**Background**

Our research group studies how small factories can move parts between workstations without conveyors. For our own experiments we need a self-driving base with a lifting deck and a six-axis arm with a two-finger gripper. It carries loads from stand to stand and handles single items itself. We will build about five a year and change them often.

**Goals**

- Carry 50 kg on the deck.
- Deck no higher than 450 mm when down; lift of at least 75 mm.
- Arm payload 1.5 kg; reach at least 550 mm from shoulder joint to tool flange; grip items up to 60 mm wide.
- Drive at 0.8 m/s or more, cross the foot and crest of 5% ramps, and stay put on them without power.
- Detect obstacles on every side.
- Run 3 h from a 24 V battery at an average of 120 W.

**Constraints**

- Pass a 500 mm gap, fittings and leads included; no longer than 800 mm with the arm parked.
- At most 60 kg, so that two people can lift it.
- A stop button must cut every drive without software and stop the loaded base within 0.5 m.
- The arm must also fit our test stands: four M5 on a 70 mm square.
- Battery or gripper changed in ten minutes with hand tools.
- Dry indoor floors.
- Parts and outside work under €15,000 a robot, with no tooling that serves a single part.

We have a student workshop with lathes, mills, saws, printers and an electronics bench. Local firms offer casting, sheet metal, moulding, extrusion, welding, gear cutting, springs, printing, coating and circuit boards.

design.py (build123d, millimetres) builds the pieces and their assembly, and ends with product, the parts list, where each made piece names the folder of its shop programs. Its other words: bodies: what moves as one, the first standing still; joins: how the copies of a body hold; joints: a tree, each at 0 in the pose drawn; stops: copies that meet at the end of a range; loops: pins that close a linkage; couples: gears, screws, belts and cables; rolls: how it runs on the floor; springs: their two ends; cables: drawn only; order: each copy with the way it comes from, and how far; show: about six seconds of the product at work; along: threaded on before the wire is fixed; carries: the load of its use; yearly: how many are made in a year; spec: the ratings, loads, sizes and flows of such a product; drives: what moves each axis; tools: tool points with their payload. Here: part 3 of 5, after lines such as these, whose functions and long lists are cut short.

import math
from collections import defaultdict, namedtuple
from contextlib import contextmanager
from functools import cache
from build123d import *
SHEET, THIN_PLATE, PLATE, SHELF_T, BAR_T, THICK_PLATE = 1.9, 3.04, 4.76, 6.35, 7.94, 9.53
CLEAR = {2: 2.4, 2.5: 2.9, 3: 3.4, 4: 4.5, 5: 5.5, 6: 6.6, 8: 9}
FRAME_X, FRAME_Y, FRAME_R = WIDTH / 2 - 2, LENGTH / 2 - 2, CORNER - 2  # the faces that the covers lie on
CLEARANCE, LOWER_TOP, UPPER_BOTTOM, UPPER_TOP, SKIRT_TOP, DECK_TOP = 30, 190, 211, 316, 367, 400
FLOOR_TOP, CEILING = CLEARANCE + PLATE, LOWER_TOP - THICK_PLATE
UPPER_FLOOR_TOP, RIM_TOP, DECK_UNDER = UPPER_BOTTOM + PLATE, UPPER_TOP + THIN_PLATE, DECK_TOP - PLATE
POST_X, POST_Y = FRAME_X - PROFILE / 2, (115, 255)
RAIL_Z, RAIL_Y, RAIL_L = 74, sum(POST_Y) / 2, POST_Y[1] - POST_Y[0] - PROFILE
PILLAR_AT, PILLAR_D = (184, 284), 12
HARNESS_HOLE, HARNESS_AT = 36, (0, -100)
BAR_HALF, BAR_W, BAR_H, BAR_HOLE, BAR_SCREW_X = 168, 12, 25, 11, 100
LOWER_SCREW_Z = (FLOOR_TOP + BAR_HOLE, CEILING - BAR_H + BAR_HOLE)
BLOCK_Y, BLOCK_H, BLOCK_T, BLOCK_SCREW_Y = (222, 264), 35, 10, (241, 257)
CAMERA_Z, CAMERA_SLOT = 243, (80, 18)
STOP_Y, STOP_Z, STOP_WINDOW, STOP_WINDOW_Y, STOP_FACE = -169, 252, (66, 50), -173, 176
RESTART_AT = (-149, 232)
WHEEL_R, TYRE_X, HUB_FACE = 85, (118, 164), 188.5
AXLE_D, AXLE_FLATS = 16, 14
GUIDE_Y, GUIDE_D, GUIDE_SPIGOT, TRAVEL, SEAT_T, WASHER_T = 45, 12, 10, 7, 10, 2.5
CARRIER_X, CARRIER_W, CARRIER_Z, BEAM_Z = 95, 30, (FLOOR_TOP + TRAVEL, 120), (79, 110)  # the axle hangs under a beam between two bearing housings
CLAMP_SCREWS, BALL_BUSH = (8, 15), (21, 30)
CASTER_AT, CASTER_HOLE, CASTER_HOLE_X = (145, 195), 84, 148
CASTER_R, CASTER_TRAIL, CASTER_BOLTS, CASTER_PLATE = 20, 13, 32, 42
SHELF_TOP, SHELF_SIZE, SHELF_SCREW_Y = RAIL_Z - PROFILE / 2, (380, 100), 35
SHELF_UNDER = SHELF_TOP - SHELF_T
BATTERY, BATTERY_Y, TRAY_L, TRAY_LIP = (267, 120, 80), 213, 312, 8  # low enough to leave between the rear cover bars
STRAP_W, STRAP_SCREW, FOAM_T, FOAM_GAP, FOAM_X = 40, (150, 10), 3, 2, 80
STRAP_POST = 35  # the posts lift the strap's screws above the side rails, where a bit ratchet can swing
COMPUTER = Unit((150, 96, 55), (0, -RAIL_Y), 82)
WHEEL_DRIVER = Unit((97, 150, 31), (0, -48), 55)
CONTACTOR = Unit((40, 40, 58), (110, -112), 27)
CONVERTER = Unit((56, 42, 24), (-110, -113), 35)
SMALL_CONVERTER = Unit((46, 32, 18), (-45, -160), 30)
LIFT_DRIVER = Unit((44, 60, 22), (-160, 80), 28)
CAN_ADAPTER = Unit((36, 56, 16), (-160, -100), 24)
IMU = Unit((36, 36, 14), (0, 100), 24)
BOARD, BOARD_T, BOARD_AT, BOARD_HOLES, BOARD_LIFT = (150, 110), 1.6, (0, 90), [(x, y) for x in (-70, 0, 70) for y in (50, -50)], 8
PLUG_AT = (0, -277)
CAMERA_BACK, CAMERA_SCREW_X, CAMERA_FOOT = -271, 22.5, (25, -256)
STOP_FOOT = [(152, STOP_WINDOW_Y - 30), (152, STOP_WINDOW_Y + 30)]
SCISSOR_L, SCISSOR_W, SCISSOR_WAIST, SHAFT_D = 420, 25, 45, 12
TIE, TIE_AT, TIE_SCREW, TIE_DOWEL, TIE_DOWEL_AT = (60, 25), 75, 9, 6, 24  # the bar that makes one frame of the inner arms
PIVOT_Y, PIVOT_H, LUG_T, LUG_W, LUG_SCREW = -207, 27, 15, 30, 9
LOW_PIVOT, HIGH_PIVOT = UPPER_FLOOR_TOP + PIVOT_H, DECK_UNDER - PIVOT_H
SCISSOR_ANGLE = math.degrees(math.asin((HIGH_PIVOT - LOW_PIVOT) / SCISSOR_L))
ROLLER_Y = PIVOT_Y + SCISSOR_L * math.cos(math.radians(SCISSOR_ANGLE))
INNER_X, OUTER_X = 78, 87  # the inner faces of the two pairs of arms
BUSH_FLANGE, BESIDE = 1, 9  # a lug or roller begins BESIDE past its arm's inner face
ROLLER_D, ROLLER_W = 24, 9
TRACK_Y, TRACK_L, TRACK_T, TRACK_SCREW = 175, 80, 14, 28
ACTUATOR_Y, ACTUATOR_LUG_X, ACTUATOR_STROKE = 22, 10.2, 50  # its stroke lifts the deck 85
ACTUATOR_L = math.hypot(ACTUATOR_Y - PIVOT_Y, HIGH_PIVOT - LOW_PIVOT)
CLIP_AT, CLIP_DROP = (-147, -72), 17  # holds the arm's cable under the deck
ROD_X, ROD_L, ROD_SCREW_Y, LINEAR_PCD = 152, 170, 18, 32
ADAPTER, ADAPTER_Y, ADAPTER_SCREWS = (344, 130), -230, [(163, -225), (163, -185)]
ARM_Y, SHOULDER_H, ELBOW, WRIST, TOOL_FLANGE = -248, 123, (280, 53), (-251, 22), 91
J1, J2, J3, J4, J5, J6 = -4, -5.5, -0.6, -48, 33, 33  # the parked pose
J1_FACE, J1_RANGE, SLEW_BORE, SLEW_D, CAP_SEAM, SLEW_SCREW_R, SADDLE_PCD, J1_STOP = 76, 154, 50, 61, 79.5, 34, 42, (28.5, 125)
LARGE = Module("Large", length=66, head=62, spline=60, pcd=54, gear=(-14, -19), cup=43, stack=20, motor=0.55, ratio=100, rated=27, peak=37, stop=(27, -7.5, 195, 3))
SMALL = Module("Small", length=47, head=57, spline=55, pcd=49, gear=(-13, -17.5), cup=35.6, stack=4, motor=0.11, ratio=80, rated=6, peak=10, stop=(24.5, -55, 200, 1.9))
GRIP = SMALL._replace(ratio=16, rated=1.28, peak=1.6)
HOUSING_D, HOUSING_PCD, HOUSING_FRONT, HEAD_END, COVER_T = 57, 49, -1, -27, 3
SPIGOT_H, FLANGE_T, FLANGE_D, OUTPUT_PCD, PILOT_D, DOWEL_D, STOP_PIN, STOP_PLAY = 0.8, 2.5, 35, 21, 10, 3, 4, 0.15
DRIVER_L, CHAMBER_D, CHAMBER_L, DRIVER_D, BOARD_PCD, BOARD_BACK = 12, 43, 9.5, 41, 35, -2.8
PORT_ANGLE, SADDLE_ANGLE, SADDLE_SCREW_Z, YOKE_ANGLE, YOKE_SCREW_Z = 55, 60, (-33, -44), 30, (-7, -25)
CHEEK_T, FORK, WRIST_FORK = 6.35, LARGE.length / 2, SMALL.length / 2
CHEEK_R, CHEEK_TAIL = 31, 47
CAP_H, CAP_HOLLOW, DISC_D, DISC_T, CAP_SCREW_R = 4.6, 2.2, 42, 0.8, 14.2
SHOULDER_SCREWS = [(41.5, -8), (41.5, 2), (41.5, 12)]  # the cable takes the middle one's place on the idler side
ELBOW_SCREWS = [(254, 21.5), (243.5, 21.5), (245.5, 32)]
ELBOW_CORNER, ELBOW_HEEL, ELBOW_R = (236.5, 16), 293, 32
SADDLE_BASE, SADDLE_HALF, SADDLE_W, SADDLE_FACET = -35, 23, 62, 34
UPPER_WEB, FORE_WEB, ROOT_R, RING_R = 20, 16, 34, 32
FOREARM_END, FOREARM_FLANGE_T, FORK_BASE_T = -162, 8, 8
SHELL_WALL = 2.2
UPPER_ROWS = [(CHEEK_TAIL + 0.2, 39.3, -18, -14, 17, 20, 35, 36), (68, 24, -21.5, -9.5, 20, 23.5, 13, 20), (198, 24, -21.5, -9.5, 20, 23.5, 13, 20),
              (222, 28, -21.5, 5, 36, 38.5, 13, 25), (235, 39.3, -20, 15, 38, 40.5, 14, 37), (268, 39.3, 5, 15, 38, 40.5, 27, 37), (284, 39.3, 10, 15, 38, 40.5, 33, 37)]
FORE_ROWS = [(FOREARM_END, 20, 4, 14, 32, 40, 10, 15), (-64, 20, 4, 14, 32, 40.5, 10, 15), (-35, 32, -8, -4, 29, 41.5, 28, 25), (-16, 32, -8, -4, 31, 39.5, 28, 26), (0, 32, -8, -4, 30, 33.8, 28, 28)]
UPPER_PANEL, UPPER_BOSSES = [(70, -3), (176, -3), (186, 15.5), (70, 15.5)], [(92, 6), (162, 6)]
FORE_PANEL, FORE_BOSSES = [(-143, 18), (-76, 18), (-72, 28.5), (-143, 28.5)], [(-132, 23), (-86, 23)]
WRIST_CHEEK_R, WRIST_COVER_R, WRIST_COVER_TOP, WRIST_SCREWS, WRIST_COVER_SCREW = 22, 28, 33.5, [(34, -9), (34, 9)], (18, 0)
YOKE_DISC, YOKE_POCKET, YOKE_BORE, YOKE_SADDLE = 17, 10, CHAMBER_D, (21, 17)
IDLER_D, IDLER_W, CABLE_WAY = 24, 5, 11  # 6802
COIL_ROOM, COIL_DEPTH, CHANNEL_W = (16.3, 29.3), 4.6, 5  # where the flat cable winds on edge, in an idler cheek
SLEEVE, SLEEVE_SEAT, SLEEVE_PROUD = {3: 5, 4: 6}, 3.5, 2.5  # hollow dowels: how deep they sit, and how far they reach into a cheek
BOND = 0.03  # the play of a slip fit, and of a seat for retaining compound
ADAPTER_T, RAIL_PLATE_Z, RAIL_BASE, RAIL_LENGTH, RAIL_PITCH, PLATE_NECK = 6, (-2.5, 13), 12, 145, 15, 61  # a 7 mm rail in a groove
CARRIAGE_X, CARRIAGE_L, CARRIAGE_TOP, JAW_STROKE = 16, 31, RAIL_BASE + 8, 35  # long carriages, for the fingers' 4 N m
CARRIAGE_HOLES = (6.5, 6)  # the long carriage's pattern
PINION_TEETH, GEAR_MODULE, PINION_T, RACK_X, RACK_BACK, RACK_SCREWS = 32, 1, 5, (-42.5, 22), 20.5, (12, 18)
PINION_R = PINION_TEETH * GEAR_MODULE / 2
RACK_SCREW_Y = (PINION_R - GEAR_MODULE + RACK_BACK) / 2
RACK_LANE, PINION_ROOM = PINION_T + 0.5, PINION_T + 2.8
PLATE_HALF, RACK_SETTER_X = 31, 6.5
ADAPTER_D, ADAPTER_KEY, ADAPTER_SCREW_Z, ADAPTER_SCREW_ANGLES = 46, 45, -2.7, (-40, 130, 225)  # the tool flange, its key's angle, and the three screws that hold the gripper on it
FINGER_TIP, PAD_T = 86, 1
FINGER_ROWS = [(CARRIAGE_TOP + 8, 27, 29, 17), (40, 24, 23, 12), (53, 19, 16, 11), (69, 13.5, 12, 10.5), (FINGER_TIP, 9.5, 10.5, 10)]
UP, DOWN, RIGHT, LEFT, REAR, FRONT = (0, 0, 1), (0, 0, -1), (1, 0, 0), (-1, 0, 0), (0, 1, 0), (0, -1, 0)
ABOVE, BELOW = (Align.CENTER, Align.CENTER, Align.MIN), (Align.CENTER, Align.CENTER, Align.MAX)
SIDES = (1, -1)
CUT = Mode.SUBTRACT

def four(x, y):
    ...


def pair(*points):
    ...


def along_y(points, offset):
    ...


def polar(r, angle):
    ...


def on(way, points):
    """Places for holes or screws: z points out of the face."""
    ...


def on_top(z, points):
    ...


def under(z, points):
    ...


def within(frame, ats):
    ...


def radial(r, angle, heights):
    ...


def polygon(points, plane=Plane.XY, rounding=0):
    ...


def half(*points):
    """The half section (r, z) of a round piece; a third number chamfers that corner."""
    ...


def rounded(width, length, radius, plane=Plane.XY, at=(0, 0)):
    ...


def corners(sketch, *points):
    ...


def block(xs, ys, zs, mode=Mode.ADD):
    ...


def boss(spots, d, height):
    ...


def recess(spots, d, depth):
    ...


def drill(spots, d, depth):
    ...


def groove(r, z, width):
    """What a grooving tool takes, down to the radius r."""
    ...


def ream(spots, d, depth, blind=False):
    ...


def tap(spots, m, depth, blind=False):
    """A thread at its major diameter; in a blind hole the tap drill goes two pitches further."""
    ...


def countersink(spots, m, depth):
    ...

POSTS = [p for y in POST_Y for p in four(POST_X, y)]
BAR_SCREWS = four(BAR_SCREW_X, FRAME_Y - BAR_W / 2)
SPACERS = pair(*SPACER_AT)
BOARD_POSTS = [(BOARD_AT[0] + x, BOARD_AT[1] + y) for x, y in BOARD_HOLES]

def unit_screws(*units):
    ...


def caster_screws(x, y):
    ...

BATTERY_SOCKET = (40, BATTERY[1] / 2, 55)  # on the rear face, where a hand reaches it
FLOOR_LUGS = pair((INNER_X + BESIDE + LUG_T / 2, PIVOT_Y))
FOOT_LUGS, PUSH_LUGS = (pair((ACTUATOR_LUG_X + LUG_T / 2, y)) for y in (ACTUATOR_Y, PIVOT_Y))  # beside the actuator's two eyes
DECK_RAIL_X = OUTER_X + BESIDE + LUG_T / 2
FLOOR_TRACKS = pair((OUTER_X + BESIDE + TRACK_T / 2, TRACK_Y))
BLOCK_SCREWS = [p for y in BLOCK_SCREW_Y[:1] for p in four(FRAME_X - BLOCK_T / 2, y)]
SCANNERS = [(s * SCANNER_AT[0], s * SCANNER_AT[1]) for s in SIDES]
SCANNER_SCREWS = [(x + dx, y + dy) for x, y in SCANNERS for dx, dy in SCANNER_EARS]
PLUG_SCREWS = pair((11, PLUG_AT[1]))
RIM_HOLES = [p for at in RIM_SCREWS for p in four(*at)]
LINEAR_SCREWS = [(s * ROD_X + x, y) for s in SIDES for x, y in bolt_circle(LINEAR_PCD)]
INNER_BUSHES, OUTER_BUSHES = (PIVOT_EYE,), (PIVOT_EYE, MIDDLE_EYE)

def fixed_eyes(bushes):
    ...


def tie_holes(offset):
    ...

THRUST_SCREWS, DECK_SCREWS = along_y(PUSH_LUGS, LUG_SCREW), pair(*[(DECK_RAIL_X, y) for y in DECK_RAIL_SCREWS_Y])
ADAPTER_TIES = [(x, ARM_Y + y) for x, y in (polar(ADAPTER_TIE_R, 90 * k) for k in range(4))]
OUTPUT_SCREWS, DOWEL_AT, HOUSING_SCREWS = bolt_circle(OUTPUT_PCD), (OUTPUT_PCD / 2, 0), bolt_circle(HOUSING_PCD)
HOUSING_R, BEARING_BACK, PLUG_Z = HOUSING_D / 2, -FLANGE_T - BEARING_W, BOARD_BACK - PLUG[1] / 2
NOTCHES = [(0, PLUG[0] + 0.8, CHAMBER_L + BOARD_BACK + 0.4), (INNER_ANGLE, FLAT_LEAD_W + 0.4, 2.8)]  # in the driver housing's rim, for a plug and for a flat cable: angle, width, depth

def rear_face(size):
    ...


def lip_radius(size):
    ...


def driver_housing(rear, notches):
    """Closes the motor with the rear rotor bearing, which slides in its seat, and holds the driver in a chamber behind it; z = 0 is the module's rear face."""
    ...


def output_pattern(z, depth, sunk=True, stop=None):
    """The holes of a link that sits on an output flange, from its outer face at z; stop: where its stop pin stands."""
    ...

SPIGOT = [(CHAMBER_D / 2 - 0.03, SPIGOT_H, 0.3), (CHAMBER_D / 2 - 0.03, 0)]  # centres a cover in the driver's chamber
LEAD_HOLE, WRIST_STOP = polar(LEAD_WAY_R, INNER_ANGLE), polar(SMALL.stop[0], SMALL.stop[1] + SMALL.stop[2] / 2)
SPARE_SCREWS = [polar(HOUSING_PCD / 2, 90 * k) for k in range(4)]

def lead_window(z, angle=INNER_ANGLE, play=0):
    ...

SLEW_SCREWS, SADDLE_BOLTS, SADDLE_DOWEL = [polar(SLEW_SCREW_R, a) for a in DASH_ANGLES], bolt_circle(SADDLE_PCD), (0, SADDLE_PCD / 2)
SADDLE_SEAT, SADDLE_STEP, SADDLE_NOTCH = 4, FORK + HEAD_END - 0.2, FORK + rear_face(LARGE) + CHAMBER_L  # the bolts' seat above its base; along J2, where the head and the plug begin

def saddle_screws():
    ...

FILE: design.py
@cache
def make_shoulder_saddle():
    """Cradles the J2 module on J1's turntable; z is the J2 axis, y is up."""
    facet = Plane(origin=(*polar(SADDLE_FACET, SADDLE_ANGLE - 90), 0), x_dir=(*polar(1, SADDLE_ANGLE), 0), z_dir=UP)
    wing = [(SADDLE_HALF, SADDLE_BASE), (SADDLE_HALF, -26)] + [tuple(facet.from_local_coords(p))[:2] for p in ((-6.5, 0), (6, 0), (6, 10))]
    base = Pos(0, SADDLE_BASE) * Rot(-90, 0, 0)
    with BuildPart() as saddle:
        with BuildSketch() as section:
            Polygon(*wing, *[(-x, y) for x, y in wing[::-1]], align=None)
            fillet(corners(section, *pair(wing[1])), 6)
            Circle(HOUSING_R, mode=CUT)
        extrude(amount=SADDLE_W / 2, both=True)
        recess(on_top(FORK, [(0, 0)]), LARGE.head + 0.1, FORK - SADDLE_STEP)
        block((0, FORK + 2), (wing[1][1] - 2, 0), (-FORK, SADDLE_NOTCH), CUT)  # room for J2's plug
        drill(within(base, on_top(16, SADDLE_BOLTS)), 8.2, 16 - SADDLE_SEAT)
        drill(within(base, under(0, SADDLE_BOLTS)), CLEAR[4], SADDLE_SEAT)
        ream(within(base, under(0, [(0, 0)])), PILOT_D, 8)
        ream(within(base, under(0, [SADDLE_DOWEL])), DOWEL_D + 0.03, 8)
        ream(within(base, under(0, [polar(*J1_STOP)])), STOP_PIN - 0.02, 14)
        countersink(saddle_screws(), 4, 7)
    return saddle.part


# ---------------------------------------------------------------- upper arm: x along the beam, y up, z along the joints
CAP_SCREWS = [(0, s * CAP_SCREW_R) for s in SIDES]
CHEEK_WINDOWS = [(120, 120), (-40, 80)]  # from what angle, and how far round
J2_CLOCK, J3_CLOCK = -90, 155 - PORT_ANGLE  # J3's plug points toward the beam
# The parked arm rests on these two pins, each at the first end of its module's slot
SHOULDER_STOP, ELBOW_STOP = (polar(LARGE.stop[0], LARGE.stop[1] + turn) for turn in (J2_CLOCK - J2, J3_CLOCK + J3))


def from_elbow(points):
    return [(x - ELBOW[0], y - ELBOW[1]) for x, y in points]


def shoulder_outline(inset=0, z=0):
    r, tail = CHEEK_R - inset, CHEEK_TAIL - inset
    with BuildSketch(Plane.XY.offset(z)) as sketch:
        Circle(r)
        Polygon((0, -r + 4), (tail, -15 + inset), (tail, 18 - inset), (0, r - 4), align=None)
        fillet([v for v in sketch.vertices() if 5 < v.X < tail - 5], 12)
        fillet(sketch.vertices().group_by(Axis.X)[-1], 2)
    return sketch.sketch


def elbow_outline(inset=0, z=0):
    """A disc with a corner that points down the crank."""
    r, (x, y) = ELBOW_R - inset, from_elbow([ELBOW_CORNER])[0]
    with BuildSketch(Plane.XY.offset(z)) as sketch:
        with BuildLine():
            brow, heel = polar(r, 168), polar(r, -35)
            Polyline(brow, (x + 1.2 * inset, y + inset), (ELBOW_HEEL - ELBOW[0] - 0.5 * inset, y + inset), heel)
            ThreePointArc(heel, polar(r, 60), brow)
        make_face()
        fillet(sketch.vertices().group_by(Axis.Y)[0], 3)
    return sketch.sketch


def cable_channel(toward, start, end, z):
    """The flat cable's way, along the line from a joint's axis to the point toward."""
    way = Vector(*toward).normalized()
    with BuildSketch(Plane.XY.offset(z)) as channel:
        SlotCenterPoint(way * (start + end) / 2, way * end, CHANNEL_W)
    return channel.sketch


def driven_cheek(outline, screws, m, cap_screws, cap_m, stop=None):
    """Sits on an output flange; its inner face is z = 0. Hollow dowels round its first and last screw carry the joint's torque."""
    with BuildPart() as part:
        extrude(outline, CHEEK_T, dir=UP)
        if stop:  # the big cheeks are lightened under their caps
            with BuildSketch():
                for start, sweep in CHEEK_WINDOWS:
                    SlotArc(Edge.make_circle(21.5, start_angle=start, end_angle=start + sweep), 8)
            extrude(amount=CHEEK_T, mode=CUT)
        output_pattern(CHEEK_T, CHEEK_T, stop=stop)
        countersink(on_top(CHEEK_T, screws), m, CHEEK_T)
        ream(under(0, (screws[0], screws[-1])), SLEEVE[m] + 0.03, SLEEVE_PROUD + 0.1, blind=True)
        tap(on_top(CHEEK_T, cap_screws), cap_m, CHEEK_T)
    return part.part


def idler_cheek(outline, screws, m, cap_screws, cap_m, cable=None):
    """Has a seat for a 6802 in its inner face, z = 0. Round the seat of a big one the flat cable winds like a clock spring, and leaves toward cable"""
    with BuildPart() as part:
        extrude(outline, CHEEK_T, dir=UP)
        recess(on_top(CHEEK_T, [(0, 0)]), 21, CHEEK_T)
        recess(under(0, [(0, 0)]), IDLER_D + BOND, IDLER_W)
        if cable:
            with BuildSketch():
                Circle(COIL_ROOM[1])
                with Locations(Vector(*cable).normalized() * COIL_ROOM[1]):
                    Circle(CHANNEL_W)
                add(cable_channel(cable, COIL_ROOM[1], math.hypot(*cable), 0))
                Circle(COIL_ROOM[0], mode=CUT)
            extrude(amount=COIL_DEPTH, mode=CUT)
        countersink(on_top(CHEEK_T, [p for p in screws if p != cable]), m, CHEEK_T)
        tap(on_top(CHEEK_T, cap_screws), cap_m, CHEEK_T)
    return part.part


def flipped(points):
    """An idler cheek is drawn turned over about x."""
    return [(x, -y) for x, y in points]


def turned_over(sketch):
    return mirror(sketch, Plane.XZ)


@cache
def make_shoulder_cheek():
    return driven_cheek(shoulder_outline(), SHOULDER_SCREWS, 4, CAP_SCREWS, 2.5, SHOULDER_STOP)


@cache
def make_shoulder_idler_cheek():
    return idler_cheek(turned_over(shoulder_outline()), flipped(SHOULDER_SCREWS), 4, CAP_SCREWS, 2.5, flipped(SHOULDER_SCREWS)[1])


@cache
def make_elbow_cheek():
    return driven_cheek(elbow_outline(), from_elbow(ELBOW_SCREWS), 4, CAP_SCREWS, 2.5, ELBOW_STOP)


@cache
def make_elbow_idler_cheek():
    screws = flipped(from_elbow(ELBOW_SCREWS))
    return idler_cheek(turned_over(elbow_outline()), screws, 4, CAP_SCREWS, 2.5, screws[1])


def joint_cap(outline, window, ribs=()):
    """Covers a cheek's screws: a low lid with a raised bezel round the disc, and a sunk window in its corner."""
    lid = CAP_H - 1
    with BuildPart() as cap:
        extrude(outline(1.5), lid, dir=UP)
        chamfer(cap.faces().sort_by(Axis.Z)[-1].edges(), 0.7)
        revolve(half((0, lid - 0.5), (27.5, lid - 0.5), (27.5, lid), (25.5, CAP_H), (DISC_D / 2 + 0.2, CAP_H), (DISC_D / 2 + 0.2, CAP_H - DISC_T), (0, CAP_H - DISC_T)), Axis.Z)
        extrude(outline(2.9), CAP_HOLLOW, dir=UP, mode=CUT)
        extrude(polygon(window, Plane.XY.offset(lid - 0.5), 1.2), 2, dir=UP, mode=CUT)
        for y in ribs:
            block((window[0][0] + 1.5, window[1][0] - 1.5), (y - 0.6, y + 0.6), (lid - 0.5, lid))
        boss(on_top(0, CAP_SCREWS), 7, CAP_HOLLOW)
        countersink(on_top(CAP_H - DISC_T, CAP_SCREWS), 2.5, CAP_H - DISC_T)
    return cap.part


@cache
def make_right_shoulder_cap():
    return joint_cap(shoulder_outline, [(31, -11), (40, -9), (40, 12), (31, 14)], ribs=[1.5 + 3 * k for k in range(-3, 4)])


@cache
def make_left_shoulder_cap():
    with BuildPart() as cap:
        add(turned_over(make_right_shoulder_cap()))
    return cap.part


@cache
def make_right_elbow_cap():
    return joint_cap(elbow_outline, [(-37, -31), (-12, -31), (-24, -22), (-32.5, -10)])


@cache
def make_left_elbow_cap():
    with BuildPart() as cap:
        add(turned_over(make_right_elbow_cap()))
    return cap.part


@cache
def make_cap_disc():
    with BuildPart() as disc:
        Cylinder(DISC_D / 2, DISC_T, align=ABOVE)
    return disc.part


UPPER_WINDOWS = [(68, 26), (127, 50), (193, 42)]  # middle and length

@cache
def make_upper_spar():
    """A web with a boss across each end, to which the cheeks are screwed"""
    with BuildSketch() as elbow_boss:
        Polygon((238.5, 17), (259, 17), (259, 36.5), (241.5, 36.5), align=None)
        with Locations(ELBOW):
            Circle(ROOT_R + 1.5, mode=CUT)
    with BuildPart() as spar:
        with BuildSketch() as web:
            Polygon((35.5, -13), (CHEEK_TAIL, -13), (60, -10), (226, -10), (259, 15), (259, 17), (241.5, 36.5), (204, 17), (35.5, 17), align=None)
            fillet(corners(web, (60, -10), (204, 17)), 20)
            with Locations(ELBOW):
                Circle(ROOT_R + 1.5, mode=CUT)
            for x, length in UPPER_WINDOWS:
                with Locations((x, 3.5)):
                    SlotOverall(length, 18, mode=CUT)
            with Locations((228, 11)):
                Circle(8, mode=CUT)
        extrude(amount=UPPER_WEB / 2, both=True)
        extrude(elbow_boss.sketch, FORK, both=True)
        block((35.5, CHEEK_TAIL), (-13, 17), (-FORK, FORK))
        for axis, toward in (((0, 0), SHOULDER_SCREWS[1]), (ELBOW, from_elbow(ELBOW_SCREWS)[1])):  # the cable's way in, behind the idler cheeks
            extrude(Pos(*axis) * cable_channel(toward, COIL_ROOM[1], 62, -FORK), CABLE_WAY, dir=UP, mode=CUT)
        ream(on_top(FORK, SHOULDER_SCREWS[::2] + ELBOW_SCREWS[::2]), SLEEVE[4] - 0.02, SLEEVE_SEAT, blind=True)
        tap(on_top(FORK, SHOULDER_SCREWS + ELBOW_SCREWS) + under(-FORK, SHOULDER_SCREWS[::2] + ELBOW_SCREWS[::2]), 4, 12, blind=True)
        tap(on_top(UPPER_WEB / 2, UPPER_BOSSES), 3, UPPER_WEB)
    return spar.part


def octagons(rows, wall=0, past=0):
    sections = []
    for k, (x, w, y0, s0, s1, y1, w0, w1) in enumerate(rows):
        x += past * ((k == len(rows) - 1) - (k == 0))
        right = [(y0 + wall, w0 - wall / 2), (s0 + wall / 2, w - wall), (s1 - wall / 2, w - wall), (y1 - wall, w1 - wall / 2)]
        sections.append(polygon(right + [(y, -z) for y, z in right[::-1]], Plane.YZ.offset(x)))
    return sections


def shell_fittings(panel, bosses, face, web):
    """Keeps the +z half, and gives it a sunk panel and two bosses that stand on the spar."""
    split(bisect_by=Plane.XY.offset(0.05), keep=Keep.TOP)
    boss(on_top(web / 2, bosses), 9, face - web / 2 - 1)
    extrude(polygon(panel, Plane.XY.offset(face - 1), 2), 2, dir=UP, mode=CUT)
    countersink(on_top(face - 1, bosses), 3, face - 1 - web / 2)


@cache
def make_right_upper_shell():
    x, y = ELBOW_CORNER
    brow = polar(ELBOW_R, 168)
    with BuildPart() as shell:
        loft(octagons(UPPER_ROWS), ruled=True)
        loft(octagons(UPPER_ROWS, SHELL_WALL, 0.1), ruled=True, mode=CUT)
        extrude(polygon([(x - 0.3, y - 0.3), (300, y - 0.3), (300, 70), (ELBOW[0] + brow[0] - 0.3, ELBOW[1] + brow[1])]), 50, both=True, mode=CUT)  # the fork's mouth
        shell_fittings(UPPER_PANEL, UPPER_BOSSES, UPPER_ROWS[1][1], UPPER_WEB)
    return shell.part


@cache
def make_left_upper_shell():
    with BuildPart() as shell:
        add(make_right_upper_shell())
        mirror(about=Plane.XY, mode=Mode.REPLACE)
    return shell.part


def side_panel(points):
    with BuildPart() as panel:
        with BuildSketch():
            add(polygon(points, rounding=2))
            offset(amount=-0.25)
        extrude(amount=DISC_T, dir=UP)
    return panel.part


@cache
def make_upper_panel():
    return side_panel(UPPER_PANEL)


@cache
def make_fore_panel():
    return side_panel(FORE_PANEL)


# ---------------------------------------------------------------- forearm: its origin is the elbow, the wrist lies toward -x
FORE_END_SCREWS = [(7, 0), (-7, 0)]


def ring_screws():
    return [at for a in (180, -SADDLE_ANGLE) for at in radial(RING_R - 0.4, J3_CLOCK + a, [0])]


@cache
def make_fore_spar():
    """Its ring takes the J3 housing"""
    with BuildPart() as spar:
        with BuildSketch() as side:
            Circle(RING_R)
            Polygon((FOREARM_END, WRIST[1] - 12), (-62, WRIST[1] - 12), (-28, 0), (0, 0), (-6, 31), (-28, WRIST[1] + 12), (FOREARM_END, WRIST[1] + 12), align=None)
            fillet(corners(side, (-RING_R, 1), (-62, WRIST[1] - 12), (-7, 31)), 9)
            Circle(HOUSING_R + 0.03, mode=CUT)
            for x, length in ((-109, 30), (-60, 34)):
                with Locations((x, WRIST[1])):
                    SlotOverall(length, 14, mode=CUT)
        extrude(amount=FORE_WEB / 2, both=True)
        recess(on_top(FORE_WEB / 2, [(0, 0)]), 2 * RING_R + 1, FORE_WEB / 2 - FORK - HEAD_END)  # the module's head stops here
        tap(on_top(FORE_WEB / 2, FORE_BOSSES), 3, FORE_WEB)
        tap(on(LEFT, [(FOREARM_END, WRIST[1] + y, 0) for y, _ in FORE_END_SCREWS]), 4, 12, blind=True)
        countersink([at * Pos(0, 0, 0.4) for at in ring_screws()], 4, 4.5)
    return spar.part


@cache
def make_right_fore_shell():
    nose, width = Plane((FOREARM_END, WRIST[1], 0), x_dir=REAR, z_dir=RIGHT), FORE_ROWS[-1][1]
    with BuildPart() as shell:
        loft(octagons(FORE_ROWS), ruled=True)
        Cylinder(ROOT_R, 2 * width)
        with Locations(nose):
            Cone(HOUSING_R + 0.5, 17, 9, align=ABOVE)
            Cone(HOUSING_R - 2.5, 14, 9, align=ABOVE, mode=CUT)
        loft(octagons(FORE_ROWS, SHELL_WALL, 0.1), ruled=True, mode=CUT)
        Cylinder(RING_R + 0.4, 2 * (width - 1.6), mode=CUT)
        Cylinder(LARGE.head / 2 + 0.3, 3 * width, mode=CUT)
        shell_fittings(FORE_PANEL, FORE_BOSSES, FORE_ROWS[0][1], FORE_WEB)
    return shell.part


@cache
def make_left_fore_shell():
    with BuildPart() as shell:
        add(make_right_fore_shell())
        mirror(about=Plane.XY, mode=Mode.REPLACE)
    return shell.part


@cache
def make_forearm_flange():
    """Closes J4 at the rear; z = 0 is the module's rear face."""
    with BuildPart() as flange:
        revolve(half((0, SPIGOT_H), *SPIGOT, (HOUSING_R + 0.5, 0, 0.5), (HOUSING_R + 0.5, -FOREARM_FLANGE_T), (0, -FOREARM_FLANGE_T)), Axis.Z)
        tap(on_top(0, HOUSING_SCREWS), 3, FOREARM_FLANGE_T)
        countersink(on_top(SPIGOT_H, FORE_END_SCREWS), 4, FOREARM_FLANGE_T + SPIGOT_H)
        extrude(lead_window(SPIGOT_H), FOREARM_FLANGE_T + SPIGOT_H, dir=DOWN, mode=CUT)
    return flange.part


# ---------------------------------------------------------------- wrist
J4_FACE = FOREARM_END - FOREARM_FLANGE_T + rear_face(SMALL) - WRIST[0]  # from the wrist centre
J6_REAR = TOOL_FLANGE + rear_face(SMALL)
YOKE_SCREWS = [(WRIST_FORK + z, 0) for z in YOKE_SCREW_Z]


@cache
def make_fork_base():
    """On J4's output; the cheeks are screwed to its flats."""
    with BuildPart() as base:
        with BuildSketch():
            Circle(HOUSING_R)
            Rectangle(HOUSING_D + 2, 2 * WRIST_FORK, mode=Mode.INTERSECT)
        extrude(amount=FORK_BASE_T)
        output_pattern(FORK_BASE_T, FORK_BASE_T, stop=WRIST_STOP)
        ream(on(REAR, [(y, WRIST_FORK, J4_FACE - x) for x, y in WRIST_SCREWS]), SLEEVE[3] - 0.02, SLEEVE_SEAT, blind=True)
        for s in SIDES:
            tap(on((0, s, 0), [(y, s * WRIST_FORK, J4_FACE - x) for x, y in WRIST_SCREWS]), 3, 10.5, blind=True)
    return base.part


def wrist_outline(r, tail, z=0):
    with BuildSketch(Plane.XY.offset(z)) as sketch:
        with BuildLine():
            Polyline(polar(r, 74), (J4_FACE, tail), (J4_FACE, -tail), polar(r, -74))
            ThreePointArc(polar(r, -74), (-r, 0), polar(r, 74))
        make_face()
    return sketch.sketch


@cache
def make_wrist_cheek():
    return driven_cheek(wrist_outline(WRIST_CHEEK_R, 14), WRIST_SCREWS, 3, [WRIST_COVER_SCREW], 3)


@cache
def make_wrist_idler_cheek():
    return idler_cheek(wrist_outline(WRIST_CHEEK_R, 14), WRIST_SCREWS, 3, [WRIST_COVER_SCREW], 3)


@cache
def make_wrist_cover():
    """A bevelled cup over a cheek; z = 0 is the cheek's inner face."""
    top = WRIST_COVER_TOP - WRIST_FORK
    with BuildPart() as cover:
        loft([wrist_outline(WRIST_COVER_R, 18, 0.4), wrist_outline(WRIST_COVER_R, 18, 5.5), wrist_outline(20.5, 12.5, top)], ruled=True)
        extrude(wrist_outline(WRIST_CHEEK_R + 0.3, 14.3), CHEEK_T, dir=UP, mode=CUT)
        recess(on_top(top, [WRIST_COVER_SCREW]), CLEAR[3], top - CHEEK_T)
        recess(on_top(top, [WRIST_COVER_SCREW]), 6.4, 1.2)
    return cover.part


@cache
def make_wrist_yoke():
    """Closes J6 at the rear and cradles the J5 housing; z = 0 is J6's rear face, J5's axis runs along x."""
    with BuildPart() as yoke:
        Cylinder(HOUSING_R, YOKE_DISC, align=BELOW)
        block(*[(-v, v) for v in YOKE_SADDLE], (-YOKE_DISC - 8, -YOKE_DISC))
        recess(on(RIGHT, [(HOUSING_D, 0, -J6_REAR)]), HOUSING_D, 2 * HOUSING_D)
        recess(on_top(0, [(0, 0)]), YOKE_BORE, YOKE_POCKET)
        tap(on_top(0, HOUSING_SCREWS), 3, 9, blind=True)
        depth = J6_REAR - HOUSING_R - YOKE_POCKET + 0.5
        drill(on_top(-YOKE_POCKET, YOKE_SCREWS), CLEAR[4], depth)
        extrude(lead_window(-YOKE_POCKET, 180), YOKE_DISC, dir=DOWN, mode=CUT)
    return yoke.part


# ---------------------------------------------------------------- gripper
GRIPPER_BOLTS = SPARE_SCREWS
RAIL_HOLES = [((k - 4.5) * RAIL_PITCH, 0) for k in range(10)]
RAIL_SCREWS = RAIL_HOLES[:3] + RAIL_HOLES[-3:]
JAW_STOP = CARRIAGE_X + CARRIAGE_L / 2 + JAW_STROKE
FINGER_SCREWS = [(CARRIAGE_X + x, y) for x, y in four(*CARRIAGE_HOLES)]
GRIPPER_BOLT_SEAT, FINGER_SEAT, RACK_SEAT = 7, CARRIAGE_TOP + 5.7, PINION_T + 20.5
RACK_SETTERS = [at for s in SIDES for at in on((0, s, 0), [(e * RACK_SETTER_X, s * PLATE_HALF, PINION_T / 2) for e in SIDES])]  # they back each rack where it meshes
KEY_W = NOTCHES[0][1] - 0.04


def adapter_screws(r, turn=0):
    return [at for angle in ADAPTER_SCREW_ANGLES for at in radial(r, angle + turn, [ADAPTER_SCREW_Z])]


@cache
def make_gripper_adapter():
    """The tool flange, which stays on J6; z = 0 is its face. Its key takes the gripper's torque, and holds J6's stop pin."""
    r, relief = ADAPTER_D / 2, 3
    with BuildPart() as adapter:
        with BuildSketch():
            Circle(HOUSING_R)
            with Locations(Rot(0, 0, ADAPTER_KEY) * Pos(HOUSING_R, 0)):
                Rectangle(HOUSING_D, KEY_W, mode=Mode.INTERSECT)
            Circle(r - BOND / 2)
            with Locations(*[Rot(0, 0, ADAPTER_KEY) * Pos(r - 1.5, s * (KEY_W / 2 + relief)) for s in SIDES]):
                Circle(relief, mode=CUT)
        extrude(amount=-ADAPTER_T)
        output_pattern(0, ADAPTER_T, stop=WRIST_STOP)
        tap(adapter_screws(r), 2.5, 5.5, blind=True)
    return adapter.part


@cache
def make_gripper_base():
    """The gripper's driver housing. The long bolts end in it, and its skirt goes over the tool flange: with three screws out, the gripper comes off whole and its driver lies open."""
    r = ADAPTER_D / 2
    with BuildPart() as base:
        driver_housing([(CHAMBER_D / 2, 0), (r, 0), (r, -ADAPTER_T, 0.4), (HOUSING_R, -ADAPTER_T, 0.2)], NOTCHES[:1])
        groove(HOUSING_R - 0.3, 0.7, 0.5)
        tap(on_top(DRIVER_L, HOUSING_SCREWS), 3, 8.5, blind=True)
        countersink(adapter_screws(HOUSING_R - 0.1, -ADAPTER_KEY), 2.5, HOUSING_R - r)
    return base.part


@cache
def make_rail_plate():
    """Piloted on the gripper's module, it bridges the pinion. Each rack's back runs on the wall of a lane, and a finger's post reaches it through a slot."""
    (bottom, face), quarter = RAIL_PLATE_Z, [(RAIL_LENGTH / 2, 12), (PLATE_NECK, 12), (19, 27), (9, PLATE_HALF)]
    top = quarter + [(-x, y) for x, y in quarter[::-1]]
    lane = (PINION_R - GEAR_MODULE - 0.5, RACK_BACK + 0.1)
    with BuildPart() as plate:
        extrude(polygon(top + [(x, -y) for x, y in top[::-1]], Plane.XY.offset(bottom)), face - bottom, dir=UP)
        for sx, sy in four(1, 1):  # the carriages' end stops
            block((sx * JAW_STOP, sx * RAIL_LENGTH / 2), (sy * 4.5, sy * 12), (face, RAIL_BASE + 4.8))
        block((-RAIL_LENGTH, RAIL_LENGTH), (-3.52, 3.52), (RAIL_BASE, face), CUT)
        recess(under(bottom, [(0, 0)]), HOUSING_D + 0.05, HOUSING_FRONT - bottom)
        recess(under(bottom, [(0, 0)]), 2 * lip_radius(GRIP) + 0.6, -bottom)
        recess(under(bottom, [(0, 0)]), 37, RACK_LANE - bottom)
        recess(under(bottom, [(0, 0)]), 30, PINION_ROOM - bottom)
        for s in SIDES:
            block((-80, 80), (s * lane[0], s * lane[1]), (bottom, RACK_LANE), CUT)
            extrude(rounded(38, 17, 4, Plane.XY.offset(bottom), (s * 50, 0)), RACK_LANE - bottom, mode=CUT)
            extrude(rounded(80, lane[1] - lane[0], 3, at=(s * 46, s * sum(lane) / 2)), face, mode=CUT)
        drill(on_top(face, GRIPPER_BOLTS), 6, face - GRIPPER_BOLT_SEAT)
        drill(on_top(face, GRIPPER_BOLTS), CLEAR[3], face - HOUSING_FRONT)
        tap(on_top(RAIL_BASE, RAIL_SCREWS), 2, 4.4, blind=True)
        tap(RACK_SETTERS, 3, PLATE_HALF - lane[1])
    return plate.part


@cache
def make_finger_rail():
    with BuildPart() as rail:
        Box(RAIL_LENGTH, 7, 4.8, align=ABOVE)
        for s in SIDES:
            block((-RAIL_LENGTH, RAIL_LENGTH), (s * 3, s * 4), (2.8, 3.8), CUT)
        recess(on_top(4.8, RAIL_HOLES), CLEAR[2], 4.8)
        recess(on_top(4.8, RAIL_HOLES), 4.2, 2.3)
    return rail.part


@cache
def make_finger_carriage():
    ends = -CARRIAGE_L / 2, CARRIAGE_L / 2
    with BuildPart() as carriage:
        block(ends, (-8.5, 8.5), (1.5, 8))
        block(ends, (-3.55, 3.55), (0, 4.85), CUT)
        for s in SIDES:
            block(ends, (s * 3.05, s * 3.6), (2.85, 3.75))
        recess(on_top(8, four(*CARRIAGE_HOLES)), 2, 2.5)
    return carriage.part


PRESSURE, BACKLASH = math.radians(20), 0.08


@cache
def make_pinion():
    base, root, tip = PINION_R * math.cos(PRESSURE), PINION_R - 1.25 * GEAR_MODULE, PINION_R + GEAR_MODULE

    def flank(r):
        roll = math.acos(min(base / r, 1))
        return math.degrees((math.pi * GEAR_MODULE / 2 - BACKLASH) / (2 * PINION_R) + math.tan(PRESSURE) - PRESSURE - math.tan(roll) + roll)

    radii, step = [root, (root + tip) / 2, tip], 360 / PINION_TEETH
    with BuildPart() as pinion:
        with BuildSketch():
            with BuildLine():
                for a in (k * step for k in range(PINION_TEETH)):
                    rise, fall = ([polar(r, a + s * flank(r)) for r in radii] for s in (-1, 1))
                    ThreePointArc(*rise)
                    Line(rise[-1], fall[-1])
                    ThreePointArc(*fall[::-1])
                    Line(fall[0], polar(root, a + step - flank(root)))
            make_face()
        extrude(amount=PINION_T)
        output_pattern(PINION_T, PINION_T, sunk=False)
    return pinion.part


RACK_PITCH = math.pi * GEAR_MODULE
RACK_GAPS = [k * RACK_PITCH for k in range(-13, 3)]


@cache
def make_rack():
    def gap(depth):
        return RACK_PITCH / 4 + BACKLASH / 2 - depth * math.tan(PRESSURE)

    with BuildPart() as rack:
        block(RACK_X, (PINION_R - GEAR_MODULE, RACK_BACK), (0.3, PINION_T))
        with BuildSketch():
            for x in RACK_GAPS:
                Polygon(*[(x + s * gap(d), PINION_R + d) for s, d in ((-1, -1.5), (1, -1.5), (1, 1.25), (-1, 1.25))], align=None)
        extrude(amount=PINION_T, mode=CUT)
        tap(on_top(PINION_T, [(x, RACK_SCREW_Y) for x in RACK_SCREWS]), 2.5, PINION_T - 0.3)
    return rack.part


def finger_section(z, thick, front, back):
    with BuildSketch(Plane.XY.offset(z)) as section:
        Polygon((PAD_T, -front), (0.3 * thick, -front), (thick, -back), (thick, back), (0.3 * thick, front), (PAD_T, front), align=None)
        fillet([v for v in section.vertices() if v.X > PAD_T + 0.1], 2.5)
    return section.sketch


@cache
def make_finger():
    posts = [(x, RACK_SCREW_Y) for x in RACK_SCREWS]
    with BuildPart() as finger:
        loft([finger_section(*row) for row in FINGER_ROWS])
        extrude(finger_section(*FINGER_ROWS[0]), FINGER_ROWS[0][0] - CARRIAGE_TOP, dir=DOWN)
        block((RACK_SCREWS[0] - 3.2, RACK_X[1] - 0.8), (PINION_R - GEAR_MODULE, RACK_BACK), (PINION_T, CARRIAGE_TOP + 1))
        recess(on_top(FINGER_TIP, FINGER_SCREWS), 5.2, FINGER_TIP - FINGER_SEAT)
        recess(on_top(FINGER_SEAT, FINGER_SCREWS), CLEAR[2], FINGER_SEAT - CARRIAGE_TOP)
        recess(on_top(FINGER_TIP, posts), 5, FINGER_TIP - RACK_SEAT)
        recess(on_top(RACK_SEAT, posts), CLEAR[2.5], RACK_SEAT - PINION_T)
    return finger.part


@cache
def make_finger_pad():
    """Drawn flat: x runs from the finger's tip toward its root."""
    with BuildPart() as pad:
        extrude(polygon([(0, -9), (32, -14), (32, 14), (0, 9)], rounding=1.5), PAD_T, dir=UP)
    return pad.part


# ---------------------------------------------------------------- putting it together, in the order of assembly
places, screw_sizes, bodies = defaultdict(list), {}, defaultdict(list, chassis=[])
joins, joints, couples, drives, stops, springs, order = [], [], [], [], [], [], []
benches = [order]


def point(at, x=0, y=0, z=0):
    return [round(v, 3) for v in (at * Pos(x, y, z)).position]


def heading(at, way=UP):
    return [round(v, 6) for v in (at * Pos(*way)).position - at.position]


def place(piece, at, body="chassis"):
    places[piece].append(at)
    bodies[body].append(f"{piece}-{len(places[piece])}")
    return bodies[body][-1]


def step(copies, way, travel, then=None):
    """then: the move by which it leaves, once it is free of its seat."""
    moves = {"path": [[travel * v for v in way], list(then)]} if then else {"from": list(way), "travel": travel}
    benches[-1].append({"put": copies, **moves})
    return copies


def fit(piece, ats, body="chassis", way=None, travel=60, then=None):
    """Copies of a piece; without a way, each comes down its own z axis."""
    ats = ats if isinstance(ats, list) else [ats]
    copies, by_way = [place(piece, at, body) for at in ats], defaultdict(list)
    for copy, at in zip(copies, ats):
        by_way[tuple(way or heading(at))].append(copy)
    for direction, batch in by_way.items():
        step(batch, direction, travel, then)
    return copies


def screws(head, m, length, ats, body="chassis", black=False, then=None):
    """All are set with medium thread-locker. The black ones are class 10.9, the others A2."""
    name = f"{'Black ' + head.lower() if black else head} screw M{m}x{length}"
    screw_sizes[name] = (head, m, length)
    return fit(name, ats, body, travel=length + 3, then=then)


def join(how, one, *others):
    joins.extend([one, other, how] for other in others)


@contextmanager
def bench(name, way, travel, then=None):
    """What is fitted inside is built aside first, and then put in as one."""
    benches.append([])
    yield
    order.append({"group": name, "steps": benches.pop()})
    step([f"@{name}"], way, travel, then)


def joint(name, kind, on_body, moves, at, axis, span=None, **more):
    joints.append({"name": name, "type": kind, "on": on_body, "moves": moves, "at": list(at), "axis": list(axis), **({"range": span} if span else {}), **more})


def at_z(z, points):
    return [Pos(x, y, z) for x, y in points]


def facing(origin, x_dir, z_dir):
    return Plane(origin, x_dir=x_dir, z_dir=z_dir).location


def fit_unit(piece, unit, z, length=6):
    screws_at = on_top(z + 2, unit_screws(unit))
    copy = fit(piece, Pos(*unit.at, z), travel=150)
    screws("Button", 4, length, screws_at)
    return copy


TURNS, OVER = [Rot(0, 0, angle) for angle in (0, 180)], Rot(180, 0, 0)

# Frame of the lower tier
fit("Floor plate", Pos(0, 0, CLEARANCE))
fit("Post", at_z(FLOOR_TOP, POSTS), travel=160)
screws("Button", 8, 20, under(CLEARANCE, POSTS))
fit("Cover bar", [turn * Pos(0, BAR_W / 2 - FRAME_Y, FLOOR_TOP) for turn in TURNS], travel=160)
screws("Button", 5, 14, under(CLEARANCE, BAR_SCREWS))
for z in LOWER_SCREW_Z:
    fit("Slot nut", [facing((s * FRAME_X, e * POST_Y[1], z), REAR, (s, 0, 0)) for s, e in four(1, 1)], way=UP, travel=CEILING - z + 10)
fit("Slot nut", [facing((s * FRAME_X, e * POST_Y[0], LOWER_SCREW_Z[0]), REAR, (s, 0, 0)) for s, e in four(1, 1)], way=UP, travel=CEILING - LOWER_SCREW_Z[0] + 10)  # for the lower side covers

# Side rails and the two shelves; the corner pillars follow them, so that the key reaches the rails' screws
rolling = []


def side_rail(turn, shelf, s):
    rail = turn * facing((s * POST_X, RAIL_Y - RAIL_L / 2, RAIL_Z), RIGHT, REAR)
    fit("Side rail", rail)
    for e in SIDES:
        fit("Slot nut", shelf * facing((s * POST_X, e * SHELF_SCREW_Y, SHELF_T), LEFT, DOWN), way=heading(turn, (0, e, 0)), travel=35)
    screws("Button", 8, 20, within(rail, on_top(RAIL_L + 2.2, [(0, 0)]) + under(-2.2, [(0, 0)])))  # their heads slide down the posts' slots


def caster(name, x, y):
    top, wheel = Pos(x, y, SHELF_UNDER), facing((x, y + CASTER_TRAIL, CASTER_R), REAR, RIGHT)
    parts = step([place("Caster plate", top), place("Caster fork", top, f"{name} fork"), place("Caster wheel", wheel, f"{name} wheel")], DOWN, 60)
    screws("Button", 4, 8, within(top, under(-2, caster_screws(0, 0))))
    joint(f"{name} swivel", "hinge", "chassis", f"{name} fork", point(top, z=-6), UP)
    joint(f"{name} roll", "hinge", f"{name} fork", f"{name} wheel", point(wheel), RIGHT)
    rolling.append([f"{name} roll", parts[2]])


for end, piece, turn, e in (("front", "Shelf", TURNS[1], -1), ("rear", "Battery shelf", TURNS[0], 1)):
    with bench(f"{end} shelf", UP, 200):
        shelf_at = turn * Pos(0, RAIL_Y, SHELF_UNDER)
        fit(piece, shelf_at)
        for s in SIDES:
            with bench(f"{end} rail {s + 2}", UP, 40):
                side_rail(turn, shelf_at, s)
        screws("Button", 5, 14, within(shelf_at, under(0, four(POST_X, SHELF_SCREW_Y))))
        for s, side in zip(SIDES, ("right", "left")):
            caster(f"{end} {side} caster", s * CASTER_AT[0], e * CASTER_AT[1])
fit("Lower pillar", at_z(FLOOR_TOP, four(*PILLAR_AT)), travel=160)
screws("Cap", 6, 16, under(CLEARANCE, four(*PILLAR_AT)))

# Sprung carriers of the drive wheels
for s, side in zip(SIDES, ("right", "left")):
    guides, body = along_y([(s * CARRIER_X, 0)], GUIDE_Y), f"{side} carrier"
    fit("Wheel guide", at_z(FLOOR_TOP, guides), travel=160)
    with bench(f"{side} drive", UP, 200):
        carrier, = fit("Wheel carrier", Pos(s * CARRIER_X, 0), body)
        for z, way in ((CARRIER_Z[0] + 0.5, DOWN), (CARRIER_Z[1] - 0.5 - BALL_BUSH[1], UP)):
            join("glue", carrier, *fit("Guide bush", at_z(z, guides), body, way, 35))  # retaining compound
    washers = fit("Spring washer", at_z(CARRIER_Z[1], guides), body, travel=100)
    for coil, (x, y) in zip(fit("Wheel spring", at_z(CARRIER_Z[1] + WASHER_T, guides), travel=100), guides):
        springs.append({"copy": coil, "from": [body, [x, y, CARRIER_Z[1] + WASHER_T]], "to": ["chassis", [x, y, CEILING - SEAT_T]]})
    seats = fit("Spring seat", under(CEILING, guides), way=UP, travel=90)
    joint(f"{side} suspension", "slide", "chassis", body, (*guides[0], sum(CARRIER_Z) / 2), UP, [-TRAVEL, TRAVEL])  # it drops only where the floor does
    stops += [{"joint": f"{side} suspension", "at": -TRAVEL, "between": [carrier, "Floor plate-1"]}, {"joint": f"{side} suspension", "at": TRAVEL, "between": [washers[0], seats[0]]}]

# Electrics of the lower tier
BATTERY_AT, BOARD_TOP = Pos(0, BATTERY_Y, SHELF_TOP + SHEET), FLOOR_TOP + BOARD_LIFT + BOARD_T
fit("Standoff", at_z(FLOOR_TOP, BOARD_POSTS), travel=160)
fit("Power board", Pos(*BOARD_AT, FLOOR_TOP + BOARD_LIFT), travel=160)
screws("Button", 3, 6, on_top(BOARD_TOP, BOARD_POSTS))
for piece, unit in (("Wheel driver", WHEEL_DRIVER), ("Contactor", CONTACTOR), ("Computer converter", CONVERTER)):
    fit_unit(piece, unit, FLOOR_TOP)
fit_unit("Computer", COMPUTER, SHELF_TOP, 8)
fit("Battery tray", BATTERY_AT * Pos(0, 0, -SHEET), travel=160)
fit("Strap post", within(BATTERY_AT, at_z(0, four(*STRAP_SCREW))), travel=160)
with bench("top plate", UP, 40):
    plate, = fit("Top plate", Pos(0, 0, CEILING))
    join("snap", plate, *fit("Lower harness grommet", Pos(*HARNESS_AT, CEILING), travel=20))
    fit("Cover bar", [turn * Pos(0, BAR_W / 2 - FRAME_Y, CEILING - BAR_H) for turn in TURNS], way=DOWN, travel=20)
    screws("Countersunk", 5, 20, on_top(LOWER_TOP, BAR_SCREWS))
screws("Countersunk", 8, 25, on_top(LOWER_TOP, POSTS), black=True)
screws("Countersunk", 6, 20, on_top(LOWER_TOP, four(*PILLAR_AT)), black=True)

# Wheels from below and the battery from the rear, as they are changed in service
for side, turn in zip(("right", "left"), TURNS):
    hub, flat_face, body = turn * facing((0, 0, WHEEL_R), REAR, RIGHT), turn * Pos(CARRIER_X, 0, WHEEL_R - AXLE_FLATS / 2) * OVER, f"{side} carrier"
    motor = step([place("Hub axle", hub, body), place("Hub shell", hub, f"{side} wheel"), place("Tyre", hub, f"{side} wheel"), place("Hub brake", hub, body)], DOWN, 180)
    fit("Axle clamp", flat_face, body, travel=90)
    screws("Cap", 5, 20, within(flat_face, on_top(BAR_T, four(*CLAMP_SCREWS))), body)
    joint(f"{side} wheel", "hinge", body, f"{side} wheel", point(hub, z=sum(TYRE_X) / 2), RIGHT)
    drives.append({"joint": f"{side} wheel", "by": motor[:2], "rated": 6, "peak": 15, "speed": 675, "brake": True})
    rolling.insert(0, [f"{side} wheel", motor[2]])
step([place("Battery", BATTERY_AT)], UP, TRAY_LIP - 1, (0, 180, 0))
with bench("strap", UP, TRAY_LIP - 1, (0, 180, 0)):
    strap, = fit("Battery strap", BATTERY_AT * Pos(0, 0, STRAP_POST))
    join("glue", strap, *fit("Battery pad", within(BATTERY_AT, at_z(BATTERY[2] + FOAM_GAP - FOAM_T, pair((FOAM_X, 0)))), way=DOWN, travel=90))
screws("Button", 4, 8, within(BATTERY_AT, on_top(STRAP_POST + SHEET, four(*STRAP_SCREW))), then=(0, 180, 0))
join("press", "Battery-1", *fit("Battery plug", BATTERY_AT * facing(BATTERY_SOCKET, LEFT, REAR), travel=30))  # its contacts hold it
fit("Tier spacer", at_z(LOWER_TOP, SPACERS), travel=20)

# Upper tier with the scissors
SCISSOR_MIDDLE = ((PIVOT_Y + ROLLER_Y) / 2, (LOW_PIVOT + HIGH_PIVOT) / 2)
ACTUATOR = facing((0, ACTUATOR_Y, LOW_PIVOT), RIGHT, (0, PIVOT_Y - ACTUATOR_Y, HIGH_PIVOT - LOW_PIVOT))


def across(y, z, x=0, s=1):
    return facing((s * x, y, z), REAR, (s, 0, 0))


def collars(shaft_copy, y, z, x, body, sides=SIDES):
    for s in sides:
        join("clamp", shaft_copy, *fit("Shaft collar", across(y, z, x, s), body, travel=140))


def scissor_arms(kind, x, slope, bushes):
    """Fits a pair of arms, and gives the places of their set screws."""
    body, grubs = f"{kind.lower()} arms", []
    for s in SIDES:
        at = facing((s * x, *SCISSOR_MIDDLE), (0, *polar(1, slope)), (s, 0, 0))
        with bench(f"{body} {s + 2}", (s, 0, 0), 50):
            arm, = fit(f"{kind} scissor arm", at, body)
            join("press", arm, *fit("Pivot bush", [at * Pos(eye, 0, BAR_T) for eye in bushes], body, travel=12))
        if kind == "Inner":
            screws("Countersunk", 6, 20, within(at, on_top(BAR_T, tie_holes(TIE_SCREW))), body, black=True)
        grubs += within(at, on(REAR, [(eye, SHAFT_D / 2 + 6, BAR_T / 2) for eye in fixed_eyes(bushes)]))
    return grubs

with bench("upper tier", UP, 60):
    plate, = fit("Upper floor", Pos(0, 0, UPPER_BOTTOM))
    join("snap", plate, *fit("Upper harness grommet", Pos(*HARNESS_AT, UPPER_BOTTOM), travel=20))
    fit("Upper pillar", at_z(UPPER_FLOOR_TOP, four(*PILLAR_AT)), travel=110)
    screws("Button", 6, 16, under(UPPER_BOTTOM, four(*PILLAR_AT)), black=True)
    fit("Low cover bar", [turn * Pos(0, BAR_W / 2 - FRAME_Y, UPPER_FLOOR_TOP) for turn in TURNS], travel=110)
    fit("Cover block", [turn * Pos(s * (FRAME_X - BLOCK_T / 2), 0, UPPER_FLOOR_TOP) for turn in TURNS for s in SIDES], travel=110)
    screws("Countersunk", 4, 12, under(UPPER_BOTTOM, BLOCK_SCREWS))
    fit("Lug", at_z(UPPER_FLOOR_TOP, FLOOR_LUGS), travel=110)
    fit("Actuator lug", at_z(UPPER_FLOOR_TOP, FOOT_LUGS), travel=110)
    screws("Button", 5, 14, under(UPPER_BOTTOM, BAR_SCREWS))
    fit("Scanner", at_z(UPPER_FLOOR_TOP, SCANNERS), travel=130)
    screws("Button", 3, 8, on_top(UPPER_FLOOR_TOP + 3.5, SCANNER_SCREWS))
    fit("Service plug", Pos(*PLUG_AT, UPPER_FLOOR_TOP), travel=120)
    screws("Button", 3, 6, on_top(UPPER_FLOOR_TOP + 2, PLUG_SCREWS))
    with bench("camera", UP, 110):
        fit("Camera bracket", Pos(0, 0, UPPER_FLOOR_TOP))
        fit("Depth camera", facing((0, CAMERA_BACK, CAMERA_Z), RIGHT, FRONT), travel=20)
        screws("Button", 3, 5, on(REAR, [(s * CAMERA_SCREW_X, CAMERA_BACK + SHEET, CAMERA_Z) for s in SIDES]))
    with bench("stop", UP, 110):
        fit("Stop bracket", Pos(0, 0, UPPER_FLOOR_TOP))
        for piece, (y, z) in (("Stop button", (STOP_Y, STOP_Z)), ("Restart button", RESTART_AT)):
            fit(piece, across(y, z, STOP_FACE), travel=35)
            fit(f"{piece} nut", facing((STOP_FACE - THIN_PLATE, y, z), REAR, LEFT), travel=40)
    screws("Button", 4, 6, on_top(UPPER_FLOOR_TOP + SHEET, pair(CAMERA_FOOT)))
    screws("Button", 4, 8, on_top(UPPER_FLOOR_TOP + THIN_PLATE, STOP_FOOT))
    for piece, unit in (("Lift driver", LIFT_DRIVER), ("CAN adapter", CAN_ADAPTER), ("Inertial sensor", IMU), ("Sensor converter", SMALL_CONVERTER)):
        fit_unit(piece, unit, UPPER_FLOOR_TOP)
    actuator = step([place("Actuator body", ACTUATOR, "actuator"), place("Actuator rod", ACTUATOR * Pos(0, 0, ACTUATOR_L), "actuator rod")], UP, 110)
    pin, = fit("Actuator pin", across(ACTUATOR_Y, LOW_PIVOT), travel=80)
    screws("Button", 5, 14, under(UPPER_BOTTOM, along_y(FOOT_LUGS, LUG_SCREW)))  # the lugs are screwed down once their shaft has lined them up
    collars(pin, ACTUATOR_Y, LOW_PIVOT, ACTUATOR_LUG_X + LUG_T + 0.1, "chassis")
    with bench("scissors", UP, 180):
        tie_at = facing((0, *SCISSOR_MIDDLE), (0, *polar(1, SCISSOR_ANGLE)), RIGHT)
        tie, = fit("Tie bar", tie_at, "inner arms")
        join("press", tie, *fit("Tie dowel", within(tie_at, on_top(INNER_X - 9, tie_holes(TIE_DOWEL_AT)) + under(9 - INNER_X, tie_holes(TIE_DOWEL_AT))), "inner arms", travel=15))
        set_screws = {"inner arms": scissor_arms("Inner", INNER_X, SCISSOR_ANGLE, INNER_BUSHES)}
        centre, = fit("Centre shaft", across(*SCISSOR_MIDDLE), "inner arms", travel=220)
        set_screws["outer arms"] = scissor_arms("Outer", OUTER_X, -SCISSOR_ANGLE, OUTER_BUSHES)
        collars(centre, *SCISSOR_MIDDLE, OUTER_X + BESIDE + 0.1, "inner arms")
        for level, z, body in (("upper", HIGH_PIVOT, "inner arms"), ("lower", LOW_PIVOT, "outer arms")):
            fit("Roller shaft", across(ROLLER_Y, z), body, travel=220)
            fit("Set screw", set_screws[body], body, travel=20)
            for s, side in zip(SIDES, ("right", "left")):
                name = f"{level} {side} roller"
                if level == "upper":
                    fit("Roller spacer", across(ROLLER_Y, z, INNER_X + BAR_T + 0.1, s), body, travel=25)
                fit("Roller", across(ROLLER_Y, z, OUTER_X + BESIDE + 0.2, s), name, travel=25)
                joint(name, "hinge", body, name, (s * (OUTER_X + BESIDE + ROLLER_W / 2), ROLLER_Y, z), RIGHT)
    floor_shaft, = fit("Floor shaft", across(PIVOT_Y, LOW_PIVOT), way=LEFT, travel=320)
    screws("Button", 5, 14, under(UPPER_BOTTOM, along_y(FLOOR_LUGS, LUG_SCREW)))
    collars(floor_shaft, PIVOT_Y, LOW_PIVOT, INNER_X + BESIDE + LUG_T + 0.1, "chassis", (-1,))
    join("clamp", floor_shaft, *fit("Shaft collar", across(PIVOT_Y, LOW_PIVOT, INNER_X + BESIDE + LUG_T + 0.1), travel=14))
    for (x, y), turn in zip(FLOOR_TRACKS, TURNS):
        fit("Roller track", Pos(x, y, UPPER_FLOOR_TOP) * turn, way=heading(turn, RIGHT), travel=30)
    screws("Button", 5, 12, under(UPPER_BOTTOM, along_y(FLOOR_TRACKS, TRACK_SCREW)))
screws("Cap", 6, 35, on_top(UPPER_FLOOR_TOP, SPACERS))

deck_shaft, = fit("Deck shaft", across(PIVOT_Y, HIGH_PIVOT), "deck", travel=260)
for s, side in zip(SIDES, ("Right", "Left")):  # each rail stands on the shaft and on a roller, level and ready for the deck
    fit(f"{side} deck rail", Pos(s * DECK_RAIL_X, 0, DECK_UNDER) * Rot(0, 180, 0), "deck", (s, 0, 0), 40)
collars(deck_shaft, PIVOT_Y, HIGH_PIVOT, OUTER_X + BESIDE + LUG_T + 0.1, "deck")

with bench("rim", UP, 120):
    rim, = fit("Rim plate", Pos(0, 0, UPPER_TOP))
    for turn in TURNS:
        join("weld", rim, *fit("Skirt half", turn * Pos(0, 0, RIM_TOP), travel=60))  # TIG stitches on the inside
    join("press", rim, *fit("Rim nut", under(UPPER_TOP, LINEAR_SCREWS), travel=10))
    fit("End angle", [turn * Pos(0, -FRAME_Y, UPPER_TOP) for turn in TURNS], way=DOWN, travel=20)
    fit("Side angle", [turn * Rot(0, 0, 90) * Pos(0, -FRAME_X, UPPER_TOP) for turn in TURNS], way=DOWN, travel=30)
    screws("Button", 4, 8, on_top(RIM_TOP, RIM_HOLES))
    fit("Linear bearing", at_z(RIM_TOP, pair((ROD_X, 0))), travel=60)
    screws("Cap", 4, 12, on_top(RIM_TOP + 6, LINEAR_SCREWS))
screws("Cap", 6, 16, on_top(RIM_TOP, four(*PILLAR_AT)), black=True)
for (x, y), turn in zip(pair((ROD_X, 0)), TURNS):
    rod, = fit("Lift rod", Pos(x, y, DECK_UNDER - ROD_L / 2), "deck", travel=180)
    join("clamp", rod, *fit("Rod holder", Pos(x, y, DECK_UNDER) * turn, "deck", travel=20))
with bench("deck plate", UP, 60):
    plate, = fit("Deck", Pos(0, 0, DECK_UNDER), "deck")
    fit("Thrust lug", [at * OVER for at in at_z(DECK_UNDER, PUSH_LUGS)], "deck", travel=10)
    screws("Countersunk", 5, 12, on_top(DECK_TOP, THRUST_SCREWS), "deck")
screws("Countersunk", 5, 12, on_top(DECK_TOP, DECK_SCREWS), "deck")
screws("Countersunk", 5, 20, on_top(DECK_TOP, four(ROD_X, ROD_SCREW_Y)), "deck")
for s in SIDES:  # through the gap between deck and skirt
    fit("Lock nut", under(DECK_UNDER - 7, along_y([(s * ROD_X, 0)], ROD_SCREW_Y)), "deck", travel=9, then=(s * 70, 0, 0))
join("glue", plate, *fit("Cable clip", Pos(*CLIP_AT, DECK_UNDER) * OVER, "deck", travel=3, then=(-80, 0, 0)))
fit("Adapter plate", Pos(0, 0, DECK_TOP), "deck", travel=20)
screws("Cap", 5, 20, on_top(DECK_TOP + THICK_PLATE, pair(*ADAPTER_SCREWS)), "deck")
fit("Eye nut", under(DECK_UNDER, pair(*ADAPTER_SCREWS)), "deck", travel=7)
screws("Countersunk", 5, 16, on_top(DECK_TOP + THICK_PLATE, ADAPTER_TIES), "deck")

joint("deck guide", "slide", "chassis", "deck", (ROD_X, 0, RIM_TOP + 15), UP)
joint("inner arms", "hinge", "chassis", "inner arms", (0, PIVOT_Y, LOW_PIVOT), RIGHT)
joint("outer arms", "hinge", "deck", "outer arms", (0, PIVOT_Y, HIGH_PIVOT), RIGHT)
joint("actuator swing", "hinge", "chassis", "actuator", point(ACTUATOR), RIGHT)
